**Product**
A powered walking exoskeleton for the legs, with its two forearm crutches.

**Who needs it, and why**
- People with weak or paralysed legs but good arms. They want to stand up, walk indoors and sit down.
- Each one is fitted to a single customer. About 60 are made a year.

**Wearer**
- Up to 100 kg, 1.50 to 1.90 m tall.
- Hip to knee 330 to 460 mm, knee to sole 440 to 580 mm, hip width 290 to 420 mm.
- The trunk needs holding. The wearer balances on the crutches, and must command a step without letting go of them.

**Performance**
- Hips move from 20° back to 100° forward, and knees from 0 to 105°.
- Peak moment of 82 N m at each hip and knee.
- 1.5 km/h on level floors.
- Either foot support carries 1,000 N with no floor under it, out to its toe edge.
- Two hours at a mean of 200 W from a 36 V battery, which a helper swaps without tools.

**Limits**
- 21.2 kg with crutches.
- 650 mm wide at the widest fitting, without crutches, for doorways.
- Dry rooms only.

**Getting in, and safety**
- The wearer moves in from a chair, and nobody lifts him over a frame.
- If power fails, or a helper stops the machine, a standing wearer must not collapse. The helper can then seat him without power.
- No single electrical fault may keep the drives live after a stop.

**Cost and maker**
- Parts and shop work: €18,000 each.
- Tooling: €3,000 in all.
- The maker is a small precision machine shop. It can't pay for moulds or dies, and one fitter builds each machine.

---

**What the body and the floor ask**

The wearer's weight normally goes through his own legs and the foot trays into the floor, so the frame mainly carries joint moments. The worst case is a tray over a step's edge. Its middle lies 83.5 mm inboard of the ankle plate, so 1,000 N bends the ankle sideways with 84 N m. On the toe edge, 78 mm ahead of the ankle, the same force gives 78 N m.

At the knee, 82 N m reaches the thigh through a cuff 115 mm above the joint: 82/0.115 = 713 N. At the waist both hips together give 164 N m.

**A drive on each joint's axis**

A ball screw across the knee is one way. On a 50 mm crank, 105° of travel needs a 79 mm stroke. The lever shrinks to 30 mm at both ends, so 82 N m becomes 2.7 kN. The screw would also stand out where the wearer sits. I choose a flat drive on the axis, the same at all four joints but for the knees' brakes and longer rotor shafts. Its other turned and milled pieces are made 240 times a year, which serves the price.

Each has a 100 to 1 strain wave set, rated 40 N m, and a 70 mm frameless motor of 0.75 N m. At 82 N m the motor gives 0.82 N m, or about 1.2 N m with losses. It can do that only briefly.

At 1.5 km/h a 0.5 m step takes 1.2 s. If the knee bends 60° and straightens again in 1 s, it averages 120°/s. I design for 150°/s, or 2,500 rpm at the motor.

One crossed roller ring, 13 mm wide, lies round the gear's cup and carries both force and tilt. The knee's ring sits about 120 mm outboard of the tray's middle, so it sees 1,000 N and 120 N m. That is 1 + 2 × 120/84.2 = 3.9 kN, against its static rating of 27.7 kN.

**Two drives in one thigh**

The thigh is two milled halves of 7075 that slide on one face. The hip's motor lies outside that face. The knee drive is turned over, so that its output drum lies in the same layer as the thigh housing. At the 320 mm setting the housing, which ends 260 mm below the hip, stops just short of the 59 mm radius drum. At 470 mm the halves still lap by 48 mm. Two M6 screws clamp them, and two shoulder bolts in the same slots stop the lap from prying open.

The shank is a 7075 beam with a channel for a sliding ankle bar. It covers 430 to 590 mm from knee to sole.

**Holding a wearer when the power goes**

A brake on the knee's output would need about 80 N m and a large disc. On the motor shaft 0.8 N m does it: 0.8 × 100 = 80 N m, before the back-driven gear's friction helps. Wearer and machine weigh about 125 × 9.81 = 1,226 N, which that holds on one leg with the knee 80/1.226 = 65 mm off the load's line. At the 9° of the drawn stride it lies some 31 mm off the line from hip to ankle. The brake closes by springs, and a hand lever under the motor cover frees it to seat the wearer.

The hips have no brakes, which saves mass and width. Their motors are damped through a resistor on the back plate. A damper can't hold a trunk up, so the hips need the knees' brakes and levers too: about 0.5 kg in all and 15 mm a side. Two switches in series feed the drives, and each has its own contact in the stop button.

**A waist that opens**

A closed frame would mean lifting a 100 kg wearer into it. Instead each hip swings outward by up to 90° on an upright hinge behind it, and a spring plunger locks it shut. Hip width is set by moving the hinge blocks along tapped holes 7.5 mm apart, which gives 15 mm steps from 280 to 430 mm. Screws are slower than a slide, but each machine is fitted once.

The hips push the back plate's pad against the pelvis. 164 N m over the 111 mm from crossbar to pad is 1.5 kN. I estimate 430 MPa beside the plate's lower screws, so the 5 mm plate is 7075; 6061 would yield. Each standing-up repeats that stress, so the plate's fatigue life has still to be worked out.

**An ankle that gives sideways**

The ankle is passive. A disc spring of 594 N presses bronze washers on a steel plate for about 3 N m of friction. The plate is 4 mm spring steel. Just below its bush it is about 46 mm wide, so 84 N m gives 6 × 84,000/(46 × 4²) = 685 MPa. On the toe edge 78 N m add 6 × 78,000/(4 × 46²) = 55 MPa, which makes 740, against 965 MPa at yield. At 3 mm it would yield. Three pins on a 15 mm radius stop the foot; at the toe edge each takes 78/(3 × 0.015) = 1.7 kN.

**Making sixty without moulds**

One mould would use up the tooling money. Covers, boxes, battery case and the crutches' cuffs and remotes are therefore printed in PA12 powder, and metal is milled, turned, or cut by laser and bent. Printing allows closed corners and snap beads. Milled pockets need cutter radii, and laser-cut arms need wide bends.

Cuff arms, trays, rails and lids serve either side, which saves set-ups. Gear sets, motors, brakes, encoders, bearings, cells and connectors are bought.

**Battery and cables**

Forty 3.5 Ah cells, ten in series and four in parallel, give 14 Ah. 36 × 14 = 504 Wh, or 2.5 h at 200 W. Cells of 2.9 Ah would give 2.1 h when new, with 4% to spare, and would miss the two hours once aged. The drives' peaks of 44 A are 11 A a cell, of the 13 A that each bears briefly. The pack slides down onto a dock on the back, only one way up, and latches.

One harness for each leg brings 36 V and data. It hangs in a free loop behind the hip. The knee's cables must follow 150 mm of thigh travel, so they turn round a duct's nose and roll in a loop. The glands drop into open slots, so a harness comes out with its plugs on. A radio button on each crutch grip commands the steps.

**Building and servicing it**

In each leg the knee unit is built aside, complete with drive and brake. It goes under the thigh housing, which then gets the hip drive, boards, cables and covers. Ankle and tray are built aside and clamped in the shank. Crossbar, back plate, control box, hinges and rails make the waist, and each leg bolts on with six M5 screws. Torso plates, brace, battery and crutches follow. Whether one fitter manages all this alone, the first machine must show. The control box's cover comes off with the harnesses still plugged in.

**Check against the brief**

- Leg lengths and hip width: met, at 320 to 470, 430 to 590 and 280 to 430 mm, each 10 mm beyond the brief at both ends.
- Wearers of 1.50 to 1.90 m: to be tried on wearers, with crutch tubes of two lengths. On the long one, which the model shows, the grip stands 900 to 1,025 mm high, too high for wearers under 1.70 m. Theirs is 125 mm shorter, for 775 to 900 mm. If 900 mm suits 1.70 m, then 1.50 m needs 900 × 1.5/1.7 = 794 mm and 1.90 m needs 1,006 mm. That leaves only 19 mm at either end, so if the 900 mm proves wrong by more than some 17 mm, the tubes' lengths must change.
- Stepping without letting go: met, by the thumb buttons, 23 mm beyond the grips' ends.
- Trunk support: to be tested on wearers.
- Joint travel: met, hip −50 to 115° for −20 to 100°, and knee 0 to 120° for 0 to 105°. Near the ends of the hip's range the upper cuff's soft pad presses on the belt.
- 82 N m: to be tested. The drives give it for short peaks, but the back plate may spring by an estimated 17 mm at its lower edge, and must be thicker if the trunk then leans too far.
- 1.5 km/h: to be tested.
- 1,000 N on a tray: the ankle plate holds by calculation; the whole leg is to be tested.
- Two hours at 200 W: to be tested. The battery gives 2.5 h by calculation with new cells. At 80% capacity they leave just 504 × 0.8/200 = 2 h, so their true capacity must be checked. The drives may also warm a cover to 41 °C before the two hours are up, and the controller then lets the wearer only sit down. Their heat has to be worked out first; if it is too much, the housings need more cooling surface.
- Battery swap without tools: met; a thumb frees the latch, and the pack slides up off its plug.
- Mass: missed. I estimate 24.5 kg, 16% over. Knee brakes, stout ankles and cuff arms cost that. Hip brakes make it about 25 kg; will the buyer accept that?
- Width: met, 588 of 650 mm at the widest setting, or about 618 mm with hip brakes.
- Getting in from a chair: to be tested. The hinges open by 90°, but at hip widths up to 310 mm with a shallow depth setting perhaps only by 71 to 85°.
- No collapse: missed. The knees hold while within 65 mm of the load's line, but the hips are only damped and the wearer must steady his trunk on the crutches. Hip brakes need a taller thigh cover, a way for the helper's hand to their levers, and new cable runs. These have to be worked out, and the machine then tested with the brakes fitted.
- Seating without power: to be tested. The levers free the knees, and must free the hips too once these have brakes, but the helper must then steady the wearer on his way down. The resistor damps the freed knees too, as their motors share the hips' supply, but not a leg whose harness has broken; how fast he then sinks has to be worked out for both cases.
- Single fault: to be tested on the built boards. The two switches in series are there for it.
- Dry rooms: met. The motor covers are vented and the cable slots open, so the machine mustn't get wet.
- Price: not costed. One drive design, shared pieces and processes without moulds serve it.
- Tooling: not costed. No piece needs a mould, but many need drilling jigs, and the wide bends may need brake tools of their own.

One more weak spot is heat, as the wearer may not feel a warm surface. Every surface on the skin must stay below 43 °C, IEC 60601-1's limit for long contact. The controller therefore acts at 41 °C under a cover, which leaves 2 °C for sitting down, even if he must rest sooner. Skin contact must be tested.

The model that follows has no hip brakes yet. These, the speed at which a wearer sinks, the test of skin contact, the drives' heat, the back plate's fatigue life, the costing and the buyer's answer on mass hold up its release.

design.py (build123d, millimetres) builds the pieces and their assembly, and ends with product, the parts list, where each made piece names the folder of its shop programs. Its other words: bodies: what moves as one, the first standing still; joins: how the copies of a body hold; joints: a tree, each at 0 in the pose drawn; stops: copies that meet at the end of a range; couples: gears, screws, belts and cables; cables: drawn only; order: each copy with the way it comes from, and how far; show: about six seconds of the product at work; limbs: a latch, tab or flap that bends as part of its piece; yearly: how many are made in a year; spec: the ratings, loads, sizes and flows of such a product; drives: what moves each axis; balances: it walks, flies, swims or balances. Part 1 of 5:

FILE: design.py
"""FREE Walk powered lower-limb exoskeleton: four strain wave drives, adjustable legs, an opening waist and two crutches."""
import math
from collections import defaultdict
from functools import cache

from build123d import *

# Leg pieces are drawn for the right leg: X forward, Y up, Z outward from the face on which the thigh's halves slide.
# Drive pieces have Z along the joint's axis, toward the motor, from that same face.

# Links and their settings
THIGH, THIGH_RANGE = 410, (320, 470)
KNEE_TO_SOLE, SHANK_RANGE = 480, (430, 590)
ANKLE_HEIGHT = 95
SHANK = KNEE_TO_SOLE - ANKLE_HEIGHT
HIP_WIDTH = 370  # 280 to 430 in steps of 15; width and depth are set by moving screws, and are drawn fixed
HIP_RANGE, KNEE_RANGE, ANKLE_RANGE, HINGE_SWING = (-50, 115), (0, 120), (-2, 10), 90
ANKLE_SET = 8  # forward lean of the shank of a wearer who stands on his crutches: the ankle's zero

TRUNK_LEAN, SEATED, LEG_RAISED = 7, (95, 90), (20, 120)
STRIDE = {"right": (-3, 0, -2), "left": (23, 9, 10)}
CRUTCH_POSE = {"right": ((-479, -403), (-289, -83, 840), (0.5, -1, 0)), "left": ((466, -489), (352, -249, 840), (-0.1, -1, 0))}

# Metric threads: pitch and clearance hole
PITCH = {2.5: 0.45, 3: 0.5, 4: 0.7, 5: 0.8, 6: 1, 8: 1.25}
CLEAR = {2.5: 2.9, 3: 3.4, 4: 4.5, 5: 5.5, 6: 6.6, 8: 9}
TAPPING_PILOT = {2.2: 1.7, 2.9: 2.3}
LEAD_IN = 0.4
FIT = 0.03  # what a pilot is under its bore
PRESS, DOWEL_OVER = 0.02, 0.004  # a dowel's hole is reamed under size, and the m6 dowel is over it

# Drive, the same at hips and knees
RATIO, RATED, PEAK, SPEED = 100, 40, 82, 150
FLOOR = 6  # of both thigh frames
GEAR_SEAT_D, CUP_ROOM_D = 80, 53
DRIVE_FLANGE_D, DRIVE_PCD, DRIVE_SCREWS = 96, 88, 8
GEAR_TOP, MOTOR_FLANGE_TOP, MOTOR_TOP = 11, 14, 36
MOTOR_PILOT_D, MOTOR_PILOT_H, MOTOR_CAN_D = 76, 1.5, 80
SEAL_D, SEAL_CORD, SEAL_GROOVE = 78, 1.5, (2.2, 1.2)
STATOR_Z, ROTOR_BEARING_Z, ROTOR_HUB_Z, ROTOR_TOP = 19, 14.2, 25.5, 33
ROTOR_BEARING = (10, 19, 5)  # 6800
WAVE_TOP, CUP_END, CUP_BOSS_TOP = 12.2, -21.3, -17.03
KEY, KEY_Z, KEY_FLOOR = (3, 10), 6.2, 2.7  # DIN 6885
MAGNET, MAGNET_SUNK = (6, 2.5), 2
DRUM_R, DRUM_FACE, DRUM_BACK, DRUM_LIP_D = 59, -0.5, -23, 92
ROLLER_Z, DRAW, CLAMP_SPIGOT = -17, 0.5, 2.5  # both of the bearing's clamps stand off by their draw, so that they bear on its rings alone
OUTPUT_D, OUTPUT_PCD, OUTPUT_SCREWS, OUTPUT_FACE, OUTPUT_RIM, OUTPUT_BACK = 113, 106, 12, DRUM_BACK, -26, -27
CUP_WASHER_T, END_WASHER_T = 2, 1.5
SHIM_T = 0.15  # with its grip the flexspline's eight screws carry 175 N m
SNAP_D, SNAP_H, SNAP_BARB = 111, 1.8, 0.5
SNAP_BEADS, SNAP_BEAD_W, SNAP_SLIT, SNAP_BRIDGE, PRY_NOTCH = 3, 8, (40, 0.8), 3, (12, 1.8)
CAP_R, CAP_CROWN = 58.5, -35
STOP_PIN, STOP_R, STOP_SPREAD, STOP_MARGIN, STOP_PLAY = (5, 10), 55.2, 20, 1, 0.4
CODE_RING, OUTPUT_SEAL_H = (97, 103, 1), 3
READER, READER_Y, READER_SCREWS = (13, 7), -52, [(-4.5, -61.5), (4.5, -61.5)]
ENCODER_BOARD, ENCODER_SCREWS = (82, 22), [(-37.5, 0), (37.5, 0)]
BOARD_T = 1.6
SLIDE_X = HIP_WIDTH / 2 - CAP_CROWN

# Knee brake, closed by springs. Its 0.8 N m are 80 N m at the knee, and about 110 N m with the losses of the back-driven gear
BRAKE_D, BRAKE_ZS, BRAKE_FLANGE, BRAKE_PCD, BRAKE_BORE = 50, (31.5, 45.5), (66, 2.5), 59, 19
BRAKE_DISC, BRAKE_DISC_Z, BRAKE_HUB, BRAKE_KEY_Z = (41, 3), 33.5, (16, 10), 39.5
LEVER, LEVER_Y, LEVER_SWING, LEVER_CAM, LEVER_PADDLE, LEVER_ROOM = (40, 6, 2), 19, 25, (5, 7), (8, 7), 1  # its hand release
CARRIER_D, CARRIER_SKIRT, CARRIER_RELIEF, CARRIER_PLAY, CARRIER_ANGLES = 84, 2, (68, 3), 0.1, (25, 155, 205, 335)
KNEE_BOARD_Z = 50.5

# Thigh housing and its white cover
HOUSING_R, HOUSING_END, HOUSING_CORNER, HOUSING_H, HOUSING_WALL = 60, -260, 45, 32, 3
EAR_T, EAR_R, EAR_SEAT, EAR_COUNTERBORE, FOLD_ROOM = 7, 10, 3.6, 11.5, 1
COVER_H, COVER_EDGE, COVER_ROUND, COVER_WALL = 12, 9.5, 34, 2.2
COVER_SCREW_YS, COVER_SCREW_Z, COVER_SCREW_MOUTH = (-20, -115, -210), 26.5, 4
THIGH_SLOT_X, THIGH_CLAMP_Y, THIGH_GUIDE_Y, THIGH_SLOT_RECESS = 44, -259, -222, (9, 0.5)
GUIDE_BOLT, GUIDE_HEAD, GUIDE_THREAD, GUIDE_PLAY = (6, 10), (10, 1.5), (4, 6), 0.25  # shoulder bolts that keep the lap from prying open
THIGH_GLAND, GLAND_SLOT = (-55, 19.5), 12.3  # the glands drop into open slots, with the finished harness in them
HIP_LOOP = [(-150, 62, -12), (-180, 44, -18), (-193, 10, -36), (-175, -24, -38), (-136, -44, -14)]  # the harness hangs free behind the hip
SERVO_BOARD, SERVO_HOLES, SERVO_YS = (80, 68), (72, 60), (-139, -211)
THERMAL_PAD, SERVO_WELL = (54, 26, 3), 2.5
PIN_WELL, PIN_WELL_AT = (11, 14, 4), (31.2, -15)  # leaves 1.5 under the converters' pins
DUCT_W, DUCT_Z, DUCT_FOOT, DUCT_END, DUCT_WALL = 30, (-27, -10.5), (-66, -103), -242, 2
DUCT_PANEL, DUCT_PANEL_Y = (20, 100, 0.6), -158
DUCT_LANE, DUCT_WINDOW, SLACK_R, SLACK_GROOVE = -10.5, 22, 14.5, 5  # the knee's cables turn round the duct's nose and roll in a loop beside it
DUCT_SCREWS = [(-19, -76), (19, -76)]

# Knee frame: the lower half of the thigh, around the knee's axis
FRAME_HALF, FRAME_TOP, FRAME_CORNER, FRAME_H, FRAME_WALL, LID_T = 54, 258, 8, 30, 3.5, 3
FRAME_POSTS = [(-30, 251), (30, 251)]
MOTOR_COVER_PCD, MOTOR_COVER_ANGLES, MOTOR_COVER_T = 109, (10, 170, 270), 2
MOTOR_COVER_H, MOTOR_COVER_ROUND, KNEE_PAD_T = 23, 8, 5  # over the brake
VENT, VENT_Z, VENTS, VENT_STEP = (2.5, 9), -8.5, 7, 7  # in front and behind
FRAME_POCKET_W, FRAME_POCKET_YS, RIM_POCKET, RIM_POCKET_LAND = 70, [(72, 105), (125, 208)], (46, 17), 14
CABLE_GRIP, CABLE_GRIP_AT, KNEE_LANES = (18, 24.5, 5), (28, 57), {"motor": -15.5, "brake": -19.3, "sensors": -22.8}
NUT_BAR = (11, THIGH_GUIDE_Y - THIGH_CLAMP_Y, 6)
TICK, TICK_STEP = (5, 1.2, 0.3), 10

# Shank, ankle and foot
SHANK_END, SHANK_FACE, SHANK_WEB = 275, 4, 13
SHANK_RAMP = [(66, -17), (135, SHANK_FACE)]
SHANK_POCKET_W, SHANK_POCKET_TOP, SHANK_POCKET_STEPS = 22, 76, [(100, -2), (124, 6)]  # under the channel
FLUTE_D, FLUTE_DEPTH, FLUTE_L, FLUTE_ANGLE, FLUTE_ZS = 3, 1.2, 30, -38, (-9, -14, -19)  # on the knee drum's rim
SHANK_CLAMP_YS, SHANK_CLAMP, CLAMP_SQUEEZE = (243, 263), (28, 42, 3), 0.03
BAR_W, BAR_T, BAR_SLOT, BAR_HEAD_R, BAR_TOP = 32, 10, 8, 21, 265
BAR_BOSS, BAR_RECESS = 2.5, (13, 1)
BAR_PLAY = 0.4  # the bar slides under the calf cuff's arm, which bridges its channel
BAR_FACE = SHANK_WEB + BAR_T
SHANK_BACK = BAR_FACE + BAR_PLAY
ANKLE_PIVOT_D, ANKLE_PIVOT_SUNK, ANKLE_BUSH_D, ANKLE_BUSH_L, ANKLE_WASHER_T, ANKLE_CAP_T = 16, 2.5, 18, 3.5, 1.5, 4.5
ANKLE_SCREW = 8  # class 10.9, tightened to 20 kN; the tray's sideways moment of 84 N m pries on it with 7.6 kN
ANKLE_SHIM = (9, 15, 0.5)  # DIN 988, under the pivot's end; picked from 0.1 to 1 to suit the sheets' thickness, so that the lift is right within 0.05
ANKLE_SPRING, ANKLE_SPRING_H, ANKLE_LIFT = (31.5, 16.3, 0.8), 1.3, 0.1  # after that lift the thrust washer's rim bears on the cap
ANKLE_PIN, ANKLE_PIN_R, ANKLE_PIN_ANGLES, ANKLE_PIN_SUNK = (6, 14), 15, (38, 90, 142), 9  # above the pivot, where the plate is bent least
# 1000 N on a tray with no floor under it bend the spring plate with 84 N m: 690 MPa, of the 965 at which it yields
ANKLE_PLATE_T, ANKLE_PLATE_BEND, ANKLE_PLATE_JOG, ANKLE_PLATE_FOOT = 4, 20, (-28, -62), (34, -91)
ANKLE_STACK = 2 * ANKLE_WASHER_T + ANKLE_PLATE_T + ANKLE_SPRING_H
TRAY_SIDE, TRAY_W, TRAY_HALF, TRAY_WALL, TRAY_FLOOR, TRAY_RIM, TRAY_H, TREAD_T = -52, 116, 78, 6, 4, 20, 52, 3
TRAY_SCREW_XS, TRAY_SCREW_Z = (-16, 0, 16), 11
TRAY_DOWEL, TRAY_DOWEL_XS = (5, 10), (-27, 27)  # they take the shear of toe-off
DIAMOND_D, DIAMOND_LAND, DIAMOND_W = 4.95, 1.2, 4  # the front pin's head is relieved along the row, and takes 0.1 of error in the holes' distance
EAR_SLOT, EAR_SLOPE, HEEL_STOP, HEEL_CUT = (37, 31), 20, (24, 64, 38), 28
INSTEP, INSTEP_R, INSTEP_TAB_END = (0, 20), 45, 20

# Waist, around the hip's axis
BAR_H, ROW, HOLE_STEP, TONGUE = 56, 15, 7.5, (30, 12, 3)
RAIL_Y, RAIL_T, RAIL_ENDS, RAIL_STEPS, RAIL_CORNER, RAIL_WINDOW = 91, 10, (-116, 49), (-3, 2), 6, (48, 14)
SWING_ROOM = 4  # between the rail's nose and the knee frame, with the shortest thigh at the hip's stop
BRACKET_HALF, BRACKET_TOP, BRACKET_FACE, BRACKET_SCREW_X, BRACKET_SEAT = 28, 154, -9, 19, -17
BARREL_R, BLOCK_L, BLOCK_SCREW_XS, BLOCK_SEAT, BLOCK_COUNTERBORE, KEEPER_SPAN, KEEPER_T = 18, 70, (26, 41, 56), 8, 9.5, 16, 3
BLOCK_RECESS = (36, 17, 6.5)
HINGE_X, HINGE_Z, HINGE_SHAFT_D, HINGE_WASHER = -107, DRUM_BACK - RAIL_T - BARREL_R, 15, (26, 4.5)
HINGE_BUSH = (17, 12, 23, 1)
LIMITER, LIMITER_R, LIMITER_ANGLES, LIMITER_OUT = (4, 16), 14.3, (135, 315), 4
LATCH_AT, LOBE_R, LOBE_LAND = (28, -10), 9, 6
CROSSBAR_Y, CROSSBAR_T, CROSSBAR_HALF, CROSSBAR_STEPS = RAIL_Y + BAR_H + HINGE_BUSH[3], 12, 205, (-6, 4)
HANDLE_X, HANDLE_YS, HANDLE_D, HANDLE_OUT, HANDLE_BEND, HANDLE_PLATE_T, HANDLE_PLATE_SCREW = 191, (60, 166), 14, 34, 28, 5, 132
HANDLE_THREAD, HARNESS_CLIP = 12, (-68, -23)
HANDLE_SPACER = (5.3, 10, 10)  # the rail's rear end, the harness and its clip swing past in front of the handle's plate
BACK_W, BACK_YS, BACK_T, BACK_WAIST, BACK_SLOT, BACK_SLOT_Y = 175, (-48, 245), 5, 131, (64, 10), 142
BACK_SCREWS = [(x, CROSSBAR_Y + y) for x in (-54, 54) for y in (-ROW, ROW)]
BACK_WASHER = (6.4, 12, 1.6)  # ISO 7089, 300 HV, under M6 screws of class 12.9
BACK_WINDOW, BACK_WINDOWS, BACK_RIB, BACK_WINDOW_Y = (20, 100, 5), 4, 5, 43  # they lighten the plate, and the pelvis pad shuts them
PELVIS_PAD = (165, 156, 20)
UPRIGHT_T, UPRIGHT_JOG, UPRIGHT_CORNER, UPRIGHT_SHOULDER = 5, (155, 167), 6, 175
UPRIGHT_SCREWS = [(-18, 130), (18, 130), (0, 136)]
TORSO_PLATE, TORSO_PLATE_T, TORSO_PLATE_Y, TORSO_PLATE_Z = (96, 128), 4, 238, -48  # its width between the bends
TORSO_WING, TORSO_WING_ANGLE, TORSO_BEND, TORSO_CORNER, TORSO_BAR, TORSO_SLOT_CORNER = 15, 35, 6, 4, 10, 1.5  # both strap edges turn in toward the chest
TRUSS_FRONT, TRUSS_LOW, TRUSS_TOP, TRUSS_SLOPE, TRUSS_GAP, TRUSS_RIB, TRUSS_LENGTHS = 32, 190, 293, 36, 13, 8, (64, 52, 40)
TRUSS_TRIANGLE, TRUSS_CORNER = 32, 4
TRUSS_REAR, TRUSS_REAR_TRIANGLE = -34, (10, 24)
TORSO_SCREWS, TORSO_WASHER = [(-20, 182), (6, 182), (-20, 202)], (5.3, 10, 1)
ANCHOR_HOLES, ANCHOR_ROOT, ANCHOR_END = [(42, 21), (42, 5)], 24, 62  # from the rail's middle line
ANCHOR_H, ANCHOR_T, ANCHOR_SLOT, ANCHOR_LEG = 70, 6, (6, 56), 9
ANCHOR_SPACER_T = 10  # sets the anchor against the belt, inboard of the knee frame's swing
ANCHOR_Z = DRUM_BACK - RAIL_T - ANCHOR_SPACER_T - ANCHOR_T / 2

# Brace, cuffs and straps: X forward, Y inward, Z up
WEB_W, WEB_T, PAD_T = 50, 1.5, 5
STRAP_SLOT, STRAP_BAR = (4, 52), 6
LOOP_WIRE, LOOP_SPAN = 3, 14
TAB, TAB_LAP, CUFF_TAB_END = 90, 30, -35  # hook tape at a strap's free end; the webbing has a loop face
BRACE_R, BRACE_CENTRE, BRACE_LOOP_ANGLE, BRACE_GAP = 105, (7, 158), -24, 30  # 900 round; the straps let out 80 in front and 80 behind
CHEST_PAD_YS, BELT_PAD_YS, CHEST_STRAP_STEP = (146, 322), (14, 140), 58
CUFF_PLATE_H, CUFF_PLATE_FLAT, CUFF_PLATE_WING, CUFF_PLATE_ANGLE, CUFF_PLATE_SCREWS = 68, 26, 27, 30, (-10, 0, 10)
CUFF_PLATE_T, CUFF_PLATE_BEND, CUFF_SLOT, CUFF_BAR = 3, 12, (5, 55), 9
CUFF_ARM_HOLES = (*CUFF_PLATE_SCREWS, 20, 30)  # the plates go inward by one or two holes: knees 100, 120 or 140 wide then clear the knee pad
CUFF_ARM_WS, CUFF_ARM_TIP, CUFF_ARM_T, CUFF_ARM_BEND, CUFF_LOOP_ANGLE = {"thigh": 44, "calf": 36}, 22, 8, 36, 70
CLINCH_NUT, CUFF_WASHER = (5.4, 0.9, 7.9, 2), (4.3, 12, 1)  # both M4
# The upper cuff has three places on a row of nuts: 230 above the knee for thighs from 390, 210 from 350, and 190 from 320, where its pad
# laps 20 over the thigh cuff's. Its top edge so stays 87 or more below the hip's axis, and both cuffs are worn at every length
# radius over the pad, height, centre, height above the knee, face that carries it, half the span of its screws
CUFFS = {"upper": (79, 85, (0, FRAME_H + LID_T + WEB_T + 79), 230, FRAME_H + LID_T, 10),
         "thigh": (75, 104, (5, 118), 115, FRAME_H + LID_T, 32.5),
         "calf": (65, 104, (8, 102), -166, SHANK_BACK, 20)}

# Back pack, on the back plate: X to the wearer's right, Y up, Z rearward
BOX, BOX_Y, BOX_WALL, BOX_SCREWS = (175, 170, 60), 37, 2.5, (146, 140)
MAIN_BOARD, MAIN_HOLES, MAIN_Y, STANDOFF_H = (120, 100), (110, 90), 54, 8
BOX_SEAM, BOX_GLAND, ROCKER_AT = 20, (84, 13.5), (20, 35)
BOX_FEET, BOX_FOOT_T, BOX_SEAT = [(-78, 50), (78, 50)], 4, 26
DAMPER, DAMPER_HOLES, DAMPER_FOOT, DAMPER_TAG, DAMPER_Y = (49, 14, 15), (39.7, 21.4), (9, 28, 2.5), 36, -27
STOP_BUTTON_AT, SPEAKER_AT = (38, 86), (-34, 84)
DOCK_YS, DOCK_NECK, DOCK_HEAD, DOCK_SCREWS = (124, 245), (70, 8), (84, 14), [(x, y) for x in (-25, 25) for y in (186, 232)]
LATCH_W, LATCH_T, LATCH_ROOT, LATCH_HOOK = 30, 3, 200, 2.5
BATTERY, BATTERY_Y, BATTERY_WALL, BATTERY_LID_T, BATTERY_SCREWS = (175, 115, 90), 195.5, 2.5, 3, (163, 103)
SLIDE_PLAY = 0.3
HOOK_T, HOOK_MOUTH, DOCK_LEAD = 4, -50, (8, 2.3)  # rail and hooks taper to meet
CELL, CELL_STEP, CELL_GRID, CELL_Z = (18.6, 65), 19.7, (8, 5), 16  # 18650, 10S4P
HOLDER_T, HOLDER_ZS, STRIP_W, STRIP_T = 8, (20, 60), 16, 0.2
HOLDER_TABS, HOLDER_TAB_X, HOLDER_REST_T = (20, 30), 2 * CELL_STEP, 4  # at its ends and sides; 640 mm2 of the lid bear the cells in a fall
CELL_BUTTON_H, CELL_RING, BARRIER = 1.2, (10, 0.3), (116, 62, 1)
BMS, BMS_HOLES, BMS_Z = (100, 50), (92, 42), 8
PLUG, PLUG_Z = (16, 8), 9  # XT60

# Crutch: Z up the shaft from its bend, X along the grip
# The tip's leg and the cuff's stem draw out of the one-piece tube, and snap buttons lock them in rows of holes in its rear side.
# Both are drawn right in, and fixed. The tube comes in two lengths, the short one for wearers under 1700; all else is the same
CRUTCH_SHAFTS, CRUTCH_SIZE = {"long": 910, "short": 785}, "long"
CRUTCH_D, CRUTCH_WALL, CRUTCH_SHAFT, CRUTCH_ARM, CRUTCH_ANGLE, CRUTCH_BEND = 25, 1.3, CRUTCH_SHAFTS[CRUTCH_SIZE], 222, 16, 100
INNER_D, INNER_WALL, TUBE_GAP = 22, 1.5, 0.5
SETTING_STEP, LEG_SETTINGS, STEM_SETTINGS, LEG_LAP, STEM_LAP, BUTTON_INSET = 25, 6, 3, 50, 25, 30  # laps: from the tube's end to its first hole
BUTTON_D, BUTTON_HOLE, BUTTON_OUT, BUTTON_STRIP, BUTTON_LEG, BUTTON_BEND = 7.8, 8, 2.5, (8, 0.5), 32, 3
CRUTCH_TIP, STRETCH = (46, 80, 14), 0.7  # rubber sleeves are so much under size
GRIP_Z, GRIP_D, GRIP_CORE_D, GRIP_BORE, GRIP_XS, GRIP_BORE_X = -24, 32, 22, 17, (22, 114), 58
GRIP_FLARE = (38, 12)
TUBE_PLUG_ZS = (-22, 9)  # from the grip's screw
REMOTE, REMOTE_SPLIT, REMOTE_WALL = (36, 32, 34), 11, 2
REMOTE_BOARD, REMOTE_BOARD_Z, REMOTE_SCREWS = (30, 26), 4, [(-10.5, -9), (-10.5, 9)]
REMOTE_CELL, REMOTE_SOCKET, THUMB_BUTTON = (11, 46), (6, 0), (5, 0)  # the cell over its sleeve and tabs
CELL_PLAY, CELL_GROOVE, CELL_LEAD_R, CELL_LEAD_ANGLE = 1, 2, 6.2, -55  # a groove takes the far pole's lead
SET_SCREW, SET_SCREW_X, SET_SCREW_TOP = (3, 5), GRIP_XS[1] - 3, GRIP_CORE_D / 2 - 0.2  # holds the remote from below
TONGUE_XS, TONGUE_W, TONGUE_T, TONGUE_SLIT = (-11, 10), 10, 1.3, 0.8  # carries the thumb button
SWITCH_H, SWITCH_GAP, SWITCH_TRAVEL = 5, 0.5, 0.25  # the gap outlasts the printer's scatter
ARM_CUFF_R, ARM_CUFF_ZS, ARM_CUFF_T, ARM_CUFF_X, ARM_CUFF_GAP, ARM_CUFF_TILT = 45, (-7, 21), 5, 68, 36, 24
ARM_CUFF_LIP, ARM_CUFF_FLARE = 11, 40
HOLDER_W, HOLDER_SCREW_Z, HOLDER_PIVOT_Z, HOLDER_FORK = 32, -14, 20, 12

# Cables, and the sockets on the boards (x, y, height)
HARNESS, MOTOR_CABLE, SENSOR_CABLE, SIGNAL_CABLE, POWER_WIRE, THIN_WIRE, CABLE_BEND = 7, 4.5, 4, 2.2, 2.8, 1.3, 3.2
DRIVE_CABLES = {"motor": (MOTOR_CABLE, "orange rubber"), "sensors": (SENSOR_CABLE, "green rubber"), "brake": (SIGNAL_CABLE, "blue rubber")}
MAIN_SOCKETS = {"battery": (0, 41, 15), "leg": (59, 30, 4), "stop button": (50, 6, 7), "power switch": (-50, -30, 7), "speaker": (-52, 4, 6), "damper": (-41, -44, 10)}
LEG_SOCKET_PEGS = (4.6, 4.7)  # Micro-Fit 2 x 4: behind its mouth, and apart
FUSE_AT, FUSE_PEG = (21, 41), 2.4
SERVO_SOCKETS = {"supply": (17.5, 27, 10), "motor": (0, 27, 10), "sensors": (-18, -29, 4), "brake": (-34.5, 4, 4)}
ENCODER_SOCKETS = {"servo": (15, 7.5), "read head": (-14, 7.5), "hall": (-14, -7.5)}

# Strain wave component set 20
STRAIN_WAVE_CUP_OD = 70  # circular spline outer diameter, h7
STRAIN_WAVE_CUP_W = 7.5  # circular spline width
STRAIN_WAVE_CUP_PCD = 62  # its bolt circle
STRAIN_WAVE_CUP_N = 12  # its screws, class 12.9; some makers drill 16 from size 17 up
STRAIN_WAVE_CUP_HOLE = 3.5  # its screw holes
STRAIN_WAVE_CUP_L = 33.5  # length over all
STRAIN_WAVE_CUP_PD = 50.8  # pitch diameter of the teeth
STRAIN_WAVE_CUP_BOSS = 32  # output boss diameter
STRAIN_WAVE_CUP_BORE = 16  # output boss bore, H7
STRAIN_WAVE_CUP_BPCD = 24  # output bolt circle
STRAIN_WAVE_CUP_BN = 8  # output screws
STRAIN_WAVE_CUP_BHOLE = 3.5  # output screw holes
STRAIN_WAVE_CUP_P = 4.7  # how far the input hub stands above the circular spline
STRAIN_WAVE_CUP_HUB = 20.9  # input hub diameter
STRAIN_WAVE_CUP_SHAFT = 9  # motor shaft bore, H7
STRAIN_WAVE_CUP_KEY = 3  # keyway width; 0: held by set screws alone
STRAIN_WAVE_CUP_KH = 1.4  # keyway depth in the hub
STRAIN_WAVE_CUP_SET = 3  # set screws in the hub, two at 90 degrees

# Frameless motor
FRAMELESS_MOTOR_OD = 70  # stator's outer diameter
FRAMELESS_MOTOR_STACK = 10  # length of the lamination stack
FRAMELESS_MOTOR_LEN = 20  # stator's length over both end windings
FRAMELESS_MOTOR_GAP_D = 51  # stator's inner diameter
FRAMELESS_MOTOR_GAP = 0.6  # air gap between rotor and stator
FRAMELESS_MOTOR_BORE = 40  # rotor's bore
FRAMELESS_MOTOR_RIM = 2  # bare rim on the stack's end faces, outside the windings
FRAMELESS_MOTOR_SLOTS = 18  # stator slots
FRAMELESS_MOTOR_POLES = 20  # rotor poles
FRAMELESS_MOTOR_HALL = 3  # Hall sensors, hung from a board over the upper windings down to the rotor's magnets; 0 if none
FRAMELESS_MOTOR_BOARD = 2.5  # height that the sensor board adds at +z
FRAMELESS_MOTOR_WIRE = 1.8  # phase lead's outer diameter

# Crossed roller bearing
CROSSED_ROLLER_BEARING_D = 70  # bore
CROSSED_ROLLER_BEARING_OD = 100  # outer diameter
CROSSED_ROLLER_BEARING_B = 13  # width
CROSSED_ROLLER_BEARING_PITCH = 84.2  # rollers' circle
CROSSED_ROLLER_BEARING_ROLLER = 4.9  # roller diameter, about
CROSSED_ROLLER_BEARING_SEAM = 100  # diameter at which the split shows

# Index plunger
INDEX_PLUNGER_D = 10  # body's thread
INDEX_PLUNGER_PITCH = 1  # thread pitch, fine
INDEX_PLUNGER_PIN = 5  # pin diameter, hardened, -0.02 to -0.05
INDEX_PLUNGER_TRAVEL = 5  # the pin stands out by, and draws back by
INDEX_PLUNGER_THREAD = 17  # thread length under the hexagon
INDEX_PLUNGER_AF = 13  # hexagon across flats
INDEX_PLUNGER_HEX = 6  # hexagon height
INDEX_PLUNGER_KNOB = 21  # knob diameter
INDEX_PLUNGER_KNOBH = 20  # knob height

# Stop button
EMERGENCY_STOP_D = 16  # threaded body in the hole
EMERGENCY_STOP_COLLAR = 20  # collar diameter
EMERGENCY_STOP_COLLAR_H = 5  # collar height
EMERGENCY_STOP_HEAD = 30  # mushroom head diameter
EMERGENCY_STOP_HEAD_H = 14  # head height
EMERGENCY_STOP_RISE = 27  # head's top above the panel, without a key
EMERGENCY_STOP_TRAVEL = 4  # travel to the latch
EMERGENCY_STOP_KEY_D = 0  # lock barrel in the head, 0 for twist release
EMERGENCY_STOP_PANEL = 2  # panel thickness that it is drawn for
EMERGENCY_STOP_MAX_PANEL = 3.5  # thickest panel
EMERGENCY_STOP_NUT = 20  # fixing ring diameter
EMERGENCY_STOP_NUT_H = 4  # fixing ring height
EMERGENCY_STOP_DEEP = 28  # depth behind the panel's front, without solder tabs
EMERGENCY_STOP_BLOCK_W = 8.8  # width of one contact block
EMERGENCY_STOP_BLOCK_L = 17.8  # length of the contact blocks
EMERGENCY_STOP_BLOCKS = 2  # contact blocks side by side
EMERGENCY_STOP_SCREW = 0  # head of a terminal screw, turned from behind (0: solder tabs)
EMERGENCY_STOP_TERM_W = 2.8  # solder tab's width (0: screw terminals)
EMERGENCY_STOP_TERM_T = 0.5  # solder tab's thickness
EMERGENCY_STOP_TERM_L = 6  # solder tab's length

# Power switch
ROUND_ROCKER_SWITCH_HOLE = 20  # hole in the panel
ROUND_ROCKER_SWITCH_BEZEL = 23  # bezel's diameter
ROUND_ROCKER_SWITCH_LIP = 2  # bezel's height above the panel
ROUND_ROCKER_SWITCH_PANEL_MIN = 0.8  # thinnest panel
ROUND_ROCKER_SWITCH_PANEL_MAX = 2.5  # thickest panel
ROUND_ROCKER_SWITCH_DEPTH = 14  # body behind the panel's front, without terminals
ROUND_ROCKER_SWITCH_BALL = 16.6  # rocker's diameter
ROUND_ROCKER_SWITCH_TIP = 10  # rocker's tilt to either side
ROUND_ROCKER_SWITCH_TABS = [(0, -3.5), (0, 3.5)]  # terminals' places
ROUND_ROCKER_SWITCH_TAB = 4.8  # terminals' width
ROUND_ROCKER_SWITCH_TAB_T = 0.8  # terminals' thickness
ROUND_ROCKER_SWITCH_TAB_L = 8  # terminals' length

# Loudspeaker
SPEAKER_D = 36  # outside diameter
SPEAKER_H = 5.5  # depth over all
SPEAKER_RIM = 2.4  # width of the gasket on the rim
SPEAKER_RIM_H = 0.7  # gasket thickness
SPEAKER_TRAY = 3  # basket depth, rim to floor
SPEAKER_FLOOR = 29  # diameter of the basket's floor
SPEAKER_CUP = 16  # magnet cup diameter
SPEAKER_VENT = 3  # vents in the floor

# Cable clip
P_CLIP_NYLON_D = 7  # diameter of the cable or bundle that it holds
P_CLIP_NYLON_W = 10  # width of the band
P_CLIP_NYLON_T = 1.2  # thickness of the band
P_CLIP_NYLON_BEND = 1  # inner radius of the upper leg's bend
P_CLIP_NYLON_HOLE = 4.4  # screw hole
P_CLIP_NYLON_HX = 11.5  # from the cable's axis to the screw
P_CLIP_NYLON_END = 16.5  # from the cable's axis to the legs' end

# Parallel key
PARALLEL_KEY_B = 3  # width
PARALLEL_KEY_H = 3  # height
PARALLEL_KEY_L = 10  # length over the round ends
PARALLEL_KEY_CHAMFER = 0.2  # chamfer of the long edges


# ---- Outlines and features that many pieces share
def polar(r, angle, centre=(0, 0)):
    return centre[0] + r * math.cos(math.radians(angle)), centre[1] + r * math.sin(math.radians(angle))


def bolt_circle(d, count, start=0):
    return [polar(d / 2, start + k * 360 / count) for k in range(count)]


def corners(size, centre=(0, 0)):
    return [(centre[0] + i * size[0] / 2, centre[1] + j * size[1] / 2) for i in (-1, 1) for j in (-1, 1)]


def belt(circles, closed=False):
    """The run of a taut line round circles (x, y, r): to the left where r is positive, to the right where it is negative; r = 0 is an end."""
    runs = []
    for (x0, y0, r0), (x1, y1, r1) in zip(circles, circles[1:] + circles[:closed]):
        side = math.degrees(math.atan2(y1 - y0, x1 - x0) + math.asin((r0 - r1) / math.hypot(x1 - x0, y1 - y0))) - 90
        runs.append((Vector(polar(r0, side, (x0, y0))), Vector(polar(r1, side, (x1, y1)))))
    run = []
    for k, (start, end) in enumerate(runs):
        run.append(Edge.make_line(start, end))
        if closed or k < len(runs) - 1:
            run.append(Edge.make_tangent_arc(end, end - start, runs[(k + 1) % len(runs)][0]))
    return Wire(run)


def outline(circles):
    return Face(belt(circles, closed=True))


def folded(points, radius):
    """The circles of a line through points whose corners are bent to this radius."""
    circles = [(*points[0], 0)]
    for before, corner, after in zip(*[map(Vector, points[k:]) for k in range(3)]):
        a, b = (corner - before).normalized(), (after - corner).normalized()
        centre = corner + (b - a).normalized() * radius / math.cos(math.radians(a.get_angle(b)) / 2)
        circles.append((centre.X, centre.Y, math.copysign(radius, a.cross(b).Z)))
    return circles + [(*points[-1], 0)]


def band(circles, thickness):
    """The section of a strip whose middle runs round these circles."""
    middle, sides = belt(circles), []
    for shift in (thickness / 2, -thickness / 2):
        first, last = (middle @ t + (middle % t).cross(Vector(0, 0, shift)) for t in (0, 1))
        sides.append(belt([(first.X, first.Y, 0), *[(x, y, r + shift) for x, y, r in circles[1:-1]], (last.X, last.Y, 0)]))
    return Face(Wire([*sides[0].edges(), *sides[1].edges(), *(Edge.make_line(sides[0] @ t, sides[1] @ t) for t in (0, 1))]))


def strip(circles, thickness=WEB_T, width=WEB_W):
    with BuildPart() as piece:
        with BuildSketch():
            add(band(circles, thickness))
        extrude(amount=width / 2, both=True)
    return piece.part


def half_section(profile):
    """A profile of (radius, z), to be revolved."""
    return Face(Wire.make_polygon([(r, 0, z) for r, z in profile]))


def broken(profile):
    """The profile with a chamfer at each corner that gives one as its third number."""
    points = []
    for k, (r, z, *size) in enumerate(profile):
        ways = [(Vector(profile[j % len(profile)][:2]) - Vector(r, z)).normalized() for j in (k - 1, k + 1)]
        points += [(r + way.X * size[0], z + way.Y * size[0]) for way in ways] if size else [(r, z)]
    return points


def turned(profile):
    with BuildPart() as piece:
        revolve(half_section(profile), Axis.Z)
    return piece.part


def ring_profile(bore, outside, height):
    return [(bore / 2, 0), (outside / 2, 0), (outside / 2, height), (bore / 2, height)]


def posts(spots, d, z0, z1, plane=Plane.XY, mode=Mode.ADD):
    with Locations(*[plane.location * Pos(x, y, (z0 + z1) / 2) for x, y in spots]):
        Cylinder(d / 2, abs(z1 - z0), mode=mode)


def holes(spots, d, z0, z1, plane=Plane.XY):
    posts(spots, d, z0, z1, plane, Mode.SUBTRACT)


def blind_threads(spots, d, z0, z1, plane=Plane.XY):
    """Threads from z0 to z1, with the tap drill three pitches deeper."""
    holes(spots, d, z0, z1, plane)
    holes(spots, d - PITCH[d], z1, z1 + math.copysign(3 * PITCH[d], z1 - z0), plane)


def countersinks(spots, d, top, z, way, plane=Plane.XY):
    """Cones of 90 degrees from a hole d to top, in a face at z that looks along way (1 or -1)."""
    with Locations(*[plane.location * Pos(x, y, z) * Rot(90 + 90 * way, 0, 0) for x, y in spots]):
        Cone(top / 2, d / 2, (top - d) / 2, align=(Align.CENTER, Align.CENTER, Align.MIN), mode=Mode.SUBTRACT)


def track(radius, start, end, width):
    """A curved slot whose end centres lie at these angles."""
    with BuildSketch(mode=Mode.PRIVATE) as slot:
        SlotArc(Edge.make_three_point_arc(*[polar(radius, a) for a in (start, (start + end) / 2, end)]), width)
    return slot.sketch


AXIS = [(0, 0)]
DRIVE_HOLES = bolt_circle(DRIVE_PCD, DRIVE_SCREWS, 180 / DRIVE_SCREWS)
OUTPUT_HOLES = bolt_circle(OUTPUT_PCD, OUTPUT_SCREWS)
SPLINE_HOLES = bolt_circle(STRAIN_WAVE_CUP_PCD, STRAIN_WAVE_CUP_N)
CUP_HOLES = bolt_circle(STRAIN_WAVE_CUP_BPCD, STRAIN_WAVE_CUP_BN)
STOP_PINS = [polar(STOP_R, -90 + way * STOP_SPREAD) for way in (-1, 1)]
BRAKE_SCREWS = bolt_circle(BRAKE_PCD, 4, 45)
CARRIER_SCREWS = [polar(ENCODER_SCREWS[1][0], a) for a in CARRIER_ANGLES]
CARRIER_TOP, KNEE_ROTOR_TOP = BRAKE_ZS[1] - BRAKE_FLANGE[1], ROTOR_TOP + KNEE_BOARD_Z - MOTOR_TOP
ROLLER_TOP, GEAR_END = ROLLER_Z + CROSSED_ROLLER_BEARING_B, ROLLER_Z + CLAMP_SPIGOT + DRAW
OVER = Rot(180, 0, 0)


# ---- Drive
GEAR_HOUSING_PROFILE = broken([
    (CUP_ROOM_D / 2, GEAR_END), (CROSSED_ROLLER_BEARING_D / 2 - 0.01, GEAR_END, LEAD_IN), (CROSSED_ROLLER_BEARING_D / 2 - 0.01, ROLLER_TOP),
    ((GEAR_SEAT_D - FIT) / 2, ROLLER_TOP, LEAD_IN), ((GEAR_SEAT_D - FIT) / 2, FLOOR), (DRIVE_FLANGE_D / 2, FLOOR), (DRIVE_FLANGE_D / 2, GEAR_TOP),
    (MOTOR_PILOT_D / 2, GEAR_TOP, LEAD_IN), (MOTOR_PILOT_D / 2, GEAR_TOP - 2), (STRAIN_WAVE_CUP_OD / 2, GEAR_TOP - 2, LEAD_IN), (STRAIN_WAVE_CUP_OD / 2, 0), (CUP_ROOM_D / 2, 0)])
CLAMP_RING_T = ROLLER_Z - DRUM_BACK - 0.5
CLAMP_RING_H, CLAMP_SPIGOT_R = CLAMP_RING_T + CLAMP_SPIGOT, CROSSED_ROLLER_BEARING_D / 2 - 0.1
CLAMP_RING_PROFILE = broken([
    (CUP_ROOM_D / 2, 0), (GEAR_SEAT_D / 2, 0), (GEAR_SEAT_D / 2, CLAMP_RING_T), (CLAMP_SPIGOT_R, CLAMP_RING_T), (CLAMP_SPIGOT_R, CLAMP_RING_H, LEAD_IN), (CUP_ROOM_D / 2, CLAMP_RING_H)])
JOURNAL_R, JOURNAL_TOP = ROTOR_BEARING[0] / 2, ROTOR_BEARING_Z + 2 * ROTOR_BEARING[2]
ROTOR_SHAFT_PROFILE = broken([  # the hub's seat is knurled, and 0.04 tight
    (0, 0.1), (STRAIN_WAVE_CUP_SHAFT / 2 - 0.005, 0.1, LEAD_IN), (STRAIN_WAVE_CUP_SHAFT / 2 - 0.005, WAVE_TOP + 0.5), (JOURNAL_R, WAVE_TOP + 1), (JOURNAL_R, JOURNAL_TOP),
    (6.4, JOURNAL_TOP), (6.4, ROTOR_HUB_Z), (JOURNAL_R + 0.02, ROTOR_HUB_Z), (JOURNAL_R + 0.02, ROTOR_TOP, LEAD_IN), (0, ROTOR_TOP)])
BRAKE_SEAT_R = (STRAIN_WAVE_CUP_SHAFT - FIT) / 2
BRAKE_SHAFT_PROFILE = broken([*ROTOR_SHAFT_PROFILE[:-2], (BRAKE_SEAT_R, ROTOR_TOP + 0.2), (BRAKE_SEAT_R, KNEE_ROTOR_TOP, LEAD_IN), (0, KNEE_ROTOR_TOP)])
ROTOR_HUB_PROFILE = broken([
    (17.5, STATOR_Z - 3.5), (21.5, STATOR_Z - 3.5), (21.5, STATOR_Z - 2), ((FRAMELESS_MOTOR_BORE - FIT) / 2, STATOR_Z - 2), ((FRAMELESS_MOTOR_BORE - FIT) / 2, ROTOR_HUB_Z + 3, LEAD_IN),
    (7.5, ROTOR_HUB_Z + 3), (7.5, ROTOR_TOP - 0.5), (JOURNAL_R, ROTOR_TOP - 0.5), (JOURNAL_R, ROTOR_HUB_Z, LEAD_IN), (17.5, ROTOR_HUB_Z)])
ROTOR_SPACER_PROFILE = ring_profile(10.1, 12.8, ROTOR_BEARING_Z - WAVE_TOP)
ROTOR_THREAD, STATOR_SEAT_D = 8, FRAMELESS_MOTOR_OD + 0.05


def make_gear_housing():
    with BuildPart() as housing:
        revolve(half_section(GEAR_HOUSING_PROFILE), Axis.Z)
        holes(SPLINE_HOLES, CLEAR[3], ROLLER_Z, 0)
        holes(DRIVE_HOLES, CLEAR[4], FLOOR, GEAR_TOP)
    return housing.part


def make_clamp_ring():
    with BuildPart() as ring:
        revolve(half_section(CLAMP_RING_PROFILE), Axis.Z)
        holes(SPLINE_HOLES, 3, 0, CLAMP_RING_H)
    return ring.part


def make_output_flange():
    """It closes the grease room on the output side. Its rim stays clear of the drum, so that the spigot clamps the bearing's split ring."""
    pilot, spigot = (STRAIN_WAVE_CUP_BORE - FIT) / 2, (CROSSED_ROLLER_BEARING_OD - FIT) / 2
    with BuildPart() as flange:
        revolve(half_section(broken([
            (0, OUTPUT_BACK), (49, OUTPUT_BACK), (49, OUTPUT_RIM), (OUTPUT_D / 2, OUTPUT_RIM), (OUTPUT_D / 2, DRUM_BACK - SNAP_H), (SNAP_D / 2, DRUM_BACK - SNAP_H), (SNAP_D / 2, OUTPUT_FACE),
            (spigot, OUTPUT_FACE), (spigot, ROLLER_Z, LEAD_IN), (DRUM_LIP_D / 2, ROLLER_Z), (DRUM_LIP_D / 2, DRUM_BACK), (STRAIN_WAVE_CUP_BOSS / 2, DRUM_BACK),
            (STRAIN_WAVE_CUP_BOSS / 2, CUP_END - SHIM_T), (pilot, CUP_END - SHIM_T), (pilot, CUP_END + 3, LEAD_IN), (0, CUP_END + 3)])), Axis.Z)
        holes(CUP_HOLES, 3, OUTPUT_BACK, CUP_END)
        holes(OUTPUT_HOLES, CLEAR[3], OUTPUT_BACK, DRUM_BACK)
    return flange.part


def make_motor_housing():
    seat, pilot, low = STATOR_SEAT_D / 2, (MOTOR_PILOT_D - FIT) / 2, GEAR_TOP - MOTOR_PILOT_H
    with BuildPart() as housing:
        revolve(half_section(broken([
            (8.5, WAVE_TOP + 0.6), (12, WAVE_TOP + 0.6), (12, GEAR_TOP), (34.5, GEAR_TOP), (34.5, low), (pilot, low, LEAD_IN / 2), (pilot, GEAR_TOP), (DRIVE_FLANGE_D / 2, GEAR_TOP),
            (DRIVE_FLANGE_D / 2, MOTOR_FLANGE_TOP), (MOTOR_CAN_D / 2, MOTOR_FLANGE_TOP), (MOTOR_CAN_D / 2, MOTOR_TOP), (seat, MOTOR_TOP, LEAD_IN), (seat, STATOR_Z), (34, STATOR_Z),
            (34, GEAR_TOP + 2), (15, GEAR_TOP + 2), (15, JOURNAL_TOP + 0.3), (ROTOR_BEARING[1] / 2, JOURNAL_TOP + 0.3, LEAD_IN), (ROTOR_BEARING[1] / 2, ROTOR_BEARING_Z), (8.5, ROTOR_BEARING_Z)])), Axis.Z)
        with BuildSketch(Plane.XY.offset(GEAR_TOP)):  # O-ring groove
            Circle(SEAL_D / 2 + SEAL_GROOVE[0])
            Circle(SEAL_D / 2, mode=Mode.SUBTRACT)
        extrude(amount=SEAL_GROOVE[1], mode=Mode.SUBTRACT)
        with BuildSketch(Plane.XY.offset(MOTOR_TOP)):  # way out for the leads
            with Locations((0, -MOTOR_CAN_D / 2)):
                Rectangle(20, 20)
        extrude(amount=-6.5, mode=Mode.SUBTRACT)
        holes(DRIVE_HOLES, CLEAR[4], GEAR_TOP, MOTOR_FLANGE_TOP)
        blind_threads(ENCODER_SCREWS + CARRIER_SCREWS, 2.5, MOTOR_TOP, MOTOR_TOP - 6)
    return housing.part


def keyed_shaft(profile, key_zs):
    top = profile[-1][1]
    with BuildPart() as shaft:
        revolve(half_section(profile), Axis.Z)
        blind_threads(AXIS, 3, 0, ROTOR_THREAD)
        holes(AXIS, MAGNET[0] + 0.1, top - MAGNET_SUNK, top)
        with BuildSketch(Plane.XZ.offset(-KEY_FLOOR)):
            with Locations(*[(0, z) for z in key_zs]):
                SlotOverall(KEY[1], KEY[0], rotation=90)
        extrude(amount=-KEY[0], mode=Mode.SUBTRACT)
    return shaft.part


def make_rotor_shaft():
    return keyed_shaft(ROTOR_SHAFT_PROFILE, [KEY_Z])


def make_brake_shaft():
    """The knee's rotor shaft, which runs on through the brake."""
    return keyed_shaft(BRAKE_SHAFT_PROFILE, [KEY_Z, BRAKE_KEY_Z])


def make_brake_carrier():
    """It sits on the motor's can, and carries the brake and the encoder board. The leads pass its two flats."""
    with BuildPart() as carrier:
        with BuildSketch(Plane.XY.offset(CARRIER_TOP)):
            Circle(CARRIER_D / 2)
            Rectangle(CARRIER_D + 1, BRAKE_FLANGE[0], mode=Mode.INTERSECT)
        extrude(amount=MOTOR_TOP - CARRIER_SKIRT - CARRIER_TOP)
        posts(ENCODER_SCREWS, 6.5, CARRIER_TOP, KNEE_BOARD_Z)
        holes(AXIS, MOTOR_CAN_D + CARRIER_PLAY, MOTOR_TOP - CARRIER_SKIRT, MOTOR_TOP)
        holes(AXIS, CARRIER_RELIEF[0], MOTOR_TOP, MOTOR_TOP + CARRIER_RELIEF[1])
        holes(AXIS, BRAKE_D + CARRIER_PLAY, MOTOR_TOP, CARRIER_TOP)
        countersinks(AXIS, BRAKE_D + CARRIER_PLAY, BRAKE_D + CARRIER_PLAY + 2 * LEAD_IN, CARRIER_TOP, 1)
        holes(CARRIER_SCREWS, CLEAR[2.5], MOTOR_TOP, CARRIER_TOP)
        holes(BRAKE_SCREWS, 3, MOTOR_TOP, CARRIER_TOP)
        blind_threads(ENCODER_SCREWS, 2.5, KNEE_BOARD_Z, KNEE_BOARD_Z - 6)
    return carrier.part


def make_rotor_hub():
    return turned(ROTOR_HUB_PROFILE)


def make_rotor_spacer():
    return turned(ROTOR_SPACER_PROFILE)


def cup_washer(bore, thickness):
    with BuildPart() as washer:
        revolve(half_section(ring_profile(bore, STRAIN_WAVE_CUP_BOSS, thickness)), Axis.Z)
        holes(CUP_HOLES, CLEAR[3], 0, thickness)
    return washer.part


def make_flexspline_washer():
    return cup_washer(STRAIN_WAVE_CUP_BORE, CUP_WASHER_T)


def make_friction_shim():
    return cup_washer(STRAIN_WAVE_CUP_BORE + 0.2, SHIM_T)

@cache
def make_joint_cap():
    """A shallow dome. Three short beads, each on a bridge that a slit frees from the skirt, snap behind the output flange's rim."""
    inside, mouth, rim, crest = OUTPUT_D / 2 + 0.1, DRUM_BACK, DRUM_BACK - SNAP_H, OUTPUT_D / 2 - SNAP_BARB
    with BuildPart() as cap:
        revolve(half_section([(inside, rim - 0.1), (crest, rim + SNAP_BARB), (crest, rim + SNAP_BARB + 0.2), (inside, mouth), (inside + 1, mouth), (inside + 1, rim - 0.1)]), Axis.Z)
        with BuildSketch():
            with PolarLocations(CAP_R, SNAP_BEADS, 90):
                Rectangle(10, SNAP_BEAD_W)
        extrude(amount=CAP_CROWN, mode=Mode.INTERSECT)
        with BuildSketch(Plane.XZ):
            with BuildLine():
                Polyline((inside, -28.5), (inside, mouth), (CAP_R, mouth), (CAP_R, -28))
                edge = TangentArc((CAP_R, -28), (CAP_R - 3.5, -32), tangent=(0, -1))
                TangentArc((0, CAP_CROWN), edge @ 1, tangent=(1, 0))
                Line((0, CAP_CROWN), (0, CAP_CROWN + 2))
                roof = TangentArc((0, CAP_CROWN + 2), (inside - 1, -29.8), tangent=(1, 0))
                Line(roof @ 1, (inside, -28.5))
            make_face()
        revolve(axis=Axis.Z)
        with BuildSketch(Plane.XY.offset(mouth - SNAP_BRIDGE)):
            with PolarLocations(CAP_R, SNAP_BEADS, 90):
                Rectangle(20, SNAP_SLIT[0])
        extrude(amount=-SNAP_SLIT[1], mode=Mode.SUBTRACT)
        with Locations((0, -CAP_R, mouth)):
            Box(PRY_NOTCH[0], 10, 2 * PRY_NOTCH[1], mode=Mode.SUBTRACT)
    return cap.part


def drive_seat(plane):
    """What a drive needs in a thigh frame's floor; the plane's -Y points to the middle of the thigh."""
    holes(AXIS, GEAR_SEAT_D, 0, FLOOR, plane)
    countersinks(AXIS, GEAR_SEAT_D, GEAR_SEAT_D + 2 * LEAD_IN, FLOOR, 1, plane)
    holes(DRIVE_HOLES, 4, 0, FLOOR, plane)
    holes(STOP_PINS, STOP_PIN[0] - PRESS, 0, FLOOR, plane)
    holes(READER_SCREWS, 2.5, 0, FLOOR, plane)
    with BuildSketch(plane, mode=Mode.PRIVATE) as window:
        with Locations((0, READER_Y)):
            RectangleRounded(READER[0] + 3, READER[1] + 1, 2.5)
    extrude(window.sketch, FLOOR, dir=plane.z_dir, mode=Mode.SUBTRACT)


def drum_seat(start, end):
    """The inside of an output drum; the thigh points between these two angles."""
    holes(AXIS, DRUM_LIP_D, DRUM_BACK, DRUM_FACE)
    holes(AXIS, CROSSED_ROLLER_BEARING_OD, DRUM_BACK, ROLLER_TOP)
    holes(AXIS, SNAP_D + 1, DRUM_BACK, DRUM_BACK + DRAW)
    countersinks(AXIS, CROSSED_ROLLER_BEARING_OD, CROSSED_ROLLER_BEARING_OD + 2 * LEAD_IN, DRUM_BACK + DRAW, -1)
    holes(AXIS, CODE_RING[1] + 0.1, DRUM_FACE - CODE_RING[2], DRUM_FACE)
    countersinks(AXIS, DRUM_LIP_D, DRUM_LIP_D + 2 * LEAD_IN, DRUM_FACE - CODE_RING[2], 1)  # leads the seal in
    blind_threads(OUTPUT_HOLES, 3, DRUM_BACK, DRUM_BACK + 8)
    beyond = STOP_SPREAD + STOP_MARGIN
    extrude(track(STOP_R, start - beyond, end + beyond, STOP_PIN[0] + STOP_PLAY), STOP_PIN[1] - FLOOR + 0.5, dir=(0, 0, -1), mode=Mode.SUBTRACT)


def board(size, spots, d, radius=3):
    with BuildPart() as bare:
        with BuildSketch():
            RectangleRounded(*size, radius)
        extrude(amount=BOARD_T)
        holes(spots, d, 0, BOARD_T)
    return bare.part


def make_encoder_board():
    return board(ENCODER_BOARD, ENCODER_SCREWS, 2.7, 10)


def make_servo_board():
    return board(SERVO_BOARD, corners(SERVO_HOLES), 3.2)


def make_main_board():
    x, y, _ = MAIN_SOCKETS["leg"]
    with BuildPart() as bare:
        add(board(MAIN_BOARD, corners(MAIN_HOLES), 3.2))
        holes(corners((2 * (x - LEG_SOCKET_PEGS[0]), LEG_SOCKET_PEGS[1]), (0, y)), 3, 0, BOARD_T)
        holes([FUSE_AT], FUSE_PEG, 0, BOARD_T)
    return bare.part


def make_remote_board():
    return board(REMOTE_BOARD, REMOTE_SCREWS, 2.4, 4)


# ---- Thigh
def housing_outline(inset=0):
    x, y = HOUSING_R - HOUSING_CORNER, HOUSING_END + HOUSING_CORNER
    return outline([(0, 0, HOUSING_R - inset), (-x, y, HOUSING_CORNER - inset), (x, y, HOUSING_CORNER - inset)])


COVER_SCREWS = [(y, COVER_SCREW_Z) for y in COVER_SCREW_YS]
THIGH_CLAMPS = [(x, THIGH_CLAMP_Y) for x in (-THIGH_SLOT_X, THIGH_SLOT_X)]
THIGH_GUIDES = [(x, THIGH_GUIDE_Y) for x in (-THIGH_SLOT_X, THIGH_SLOT_X)]
GUIDE_SEAT = GUIDE_BOLT[1] - FLOOR - GUIDE_PLAY
DUCT_NOSE = (DUCT_LANE + SLACK_R, DUCT_END)
DUCT_MOUTH, DUCT_MOUTH_Y = (DUCT_W - 2 * DUCT_WALL, DUCT_FOOT[0] - DUCT_FOOT[1] - 2 * DUCT_WALL), sum(DUCT_FOOT) / 2


@cache
def make_thigh_housing_right():
    inner = HOUSING_R - HOUSING_WALL
    with BuildPart() as housing:
        with BuildSketch():  # floor, with two ears that clear the knee drum at the shortest setting
            add(outline([(0, 0, HOUSING_R), (-20, -228, HOUSING_R - 20), (*THIGH_CLAMPS[0], EAR_R), (0, -THIGH_RANGE[0] - 1, -DRUM_R - 1.5), (*THIGH_CLAMPS[1], EAR_R), (20, -228, HOUSING_R - 20)]))
        extrude(amount=EAR_T)
        extrude(housing_outline(), HOUSING_H, dir=(0, 0, 1))
        with BuildSketch(Plane.XY.offset(FLOOR)):
            add(housing_outline(HOUSING_WALL))
        extrude(amount=HOUSING_H, mode=Mode.SUBTRACT)
        drive_seat(Plane.XY)
        with BuildSketch(Plane.XY.offset(FLOOR)):  # wells under the servo boards
            with Locations(*[(0, y) for y in SERVO_YS]):
                RectangleRounded(SERVO_HOLES[0] + 2, SERVO_HOLES[1] - 10, 7)
                RectangleRounded(SERVO_HOLES[0] - 10, SERVO_BOARD[1] + 1, 7)
        extrude(amount=-SERVO_WELL, mode=Mode.SUBTRACT)
        with BuildSketch(Plane.XY.offset(FLOOR)):
            with Locations(*[(way * PIN_WELL_AT[0], y + PIN_WELL_AT[1]) for y in SERVO_YS for way in (-1, 1)]):
                SlotOverall(PIN_WELL[1], PIN_WELL[0], rotation=90)
        extrude(amount=-PIN_WELL[2], mode=Mode.SUBTRACT)
        with BuildSketch():
            with Locations((0, DUCT_MOUTH_Y)):
                RectangleRounded(*DUCT_MOUTH, 7)
        extrude(amount=FLOOR, mode=Mode.SUBTRACT)
        holes([spot for y in SERVO_YS for spot in corners(SERVO_HOLES, (0, y))], 3, 0, FLOOR)
        holes(DUCT_SCREWS, CLEAR[3], 0, FLOOR)
        holes(THIGH_GUIDES, GUIDE_BOLT[0], 0, FLOOR)
        holes(THIGH_GUIDES, EAR_COUNTERBORE, GUIDE_SEAT, FLOOR)
        holes(THIGH_CLAMPS, CLEAR[6], 0, EAR_T)
        holes(THIGH_CLAMPS, EAR_COUNTERBORE, EAR_SEAT, EAR_T)
        for way in (-1, 1):
            holes(COVER_SCREWS, CLEAR[3], way * inner, way * HOUSING_R, Plane.YZ)
            countersinks(COVER_SCREWS, CLEAR[3], COVER_SCREW_MOUTH, way * HOUSING_R, way, Plane.YZ)
        with Locations((-HOUSING_R, THIGH_GLAND[0], THIGH_GLAND[1] - GLAND_SLOT / 2)):
            Box(3 * HOUSING_WALL, GLAND_SLOT, HOUSING_H, align=(Align.CENTER, Align.CENTER, Align.MIN), mode=Mode.SUBTRACT)
    return housing.part


def make_thigh_housing_left():
    return mirror(make_thigh_housing_right(), Plane.YZ)


def cover_skin(wall):
    """The cover's crown, lofted through outlines that draw in as they rise."""
    edge = belt([(wall, 0, 0), (COVER_EDGE, 1, wall - COVER_EDGE), (COVER_ROUND, COVER_H - wall, 0)])
    rows = [edge @ (k / 14) for k in range(15)]
    return Solid.make_loft([Pos(0, 0, HOUSING_H + row.Y) * housing_outline(row.X).outer_wire() for row in rows])


def make_thigh_cover():
    lug = HOUSING_R - HOUSING_WALL
    with BuildPart() as cover:
        add(cover_skin(0))
        add(cover_skin(COVER_WALL), mode=Mode.SUBTRACT)
        with BuildSketch(Plane.XY.offset(HOUSING_H)):  # ledge
            add(housing_outline(1.2))
            add(housing_outline(HOUSING_WALL + 2), mode=Mode.SUBTRACT)
        extrude(amount=2)
        with BuildSketch(Plane.XY.offset(HOUSING_H)):  # lip that centres it in the housing, and backs the gland's slot
            add(housing_outline(HOUSING_WALL + SLIDE_PLAY))
            add(housing_outline(HOUSING_WALL + 2), mode=Mode.SUBTRACT)
        extrude(amount=-2)
        with Locations(*[(way * (lug - 3.5), y, z + 1.5) for way in (-1, 1) for y, z in COVER_SCREWS]):
            Box(7, 10, 12)
        for way in (-1, 1):  # for heat-set inserts
            holes(COVER_SCREWS, 4, way * lug, way * (lug - 7), Plane.YZ)
    return cover.part
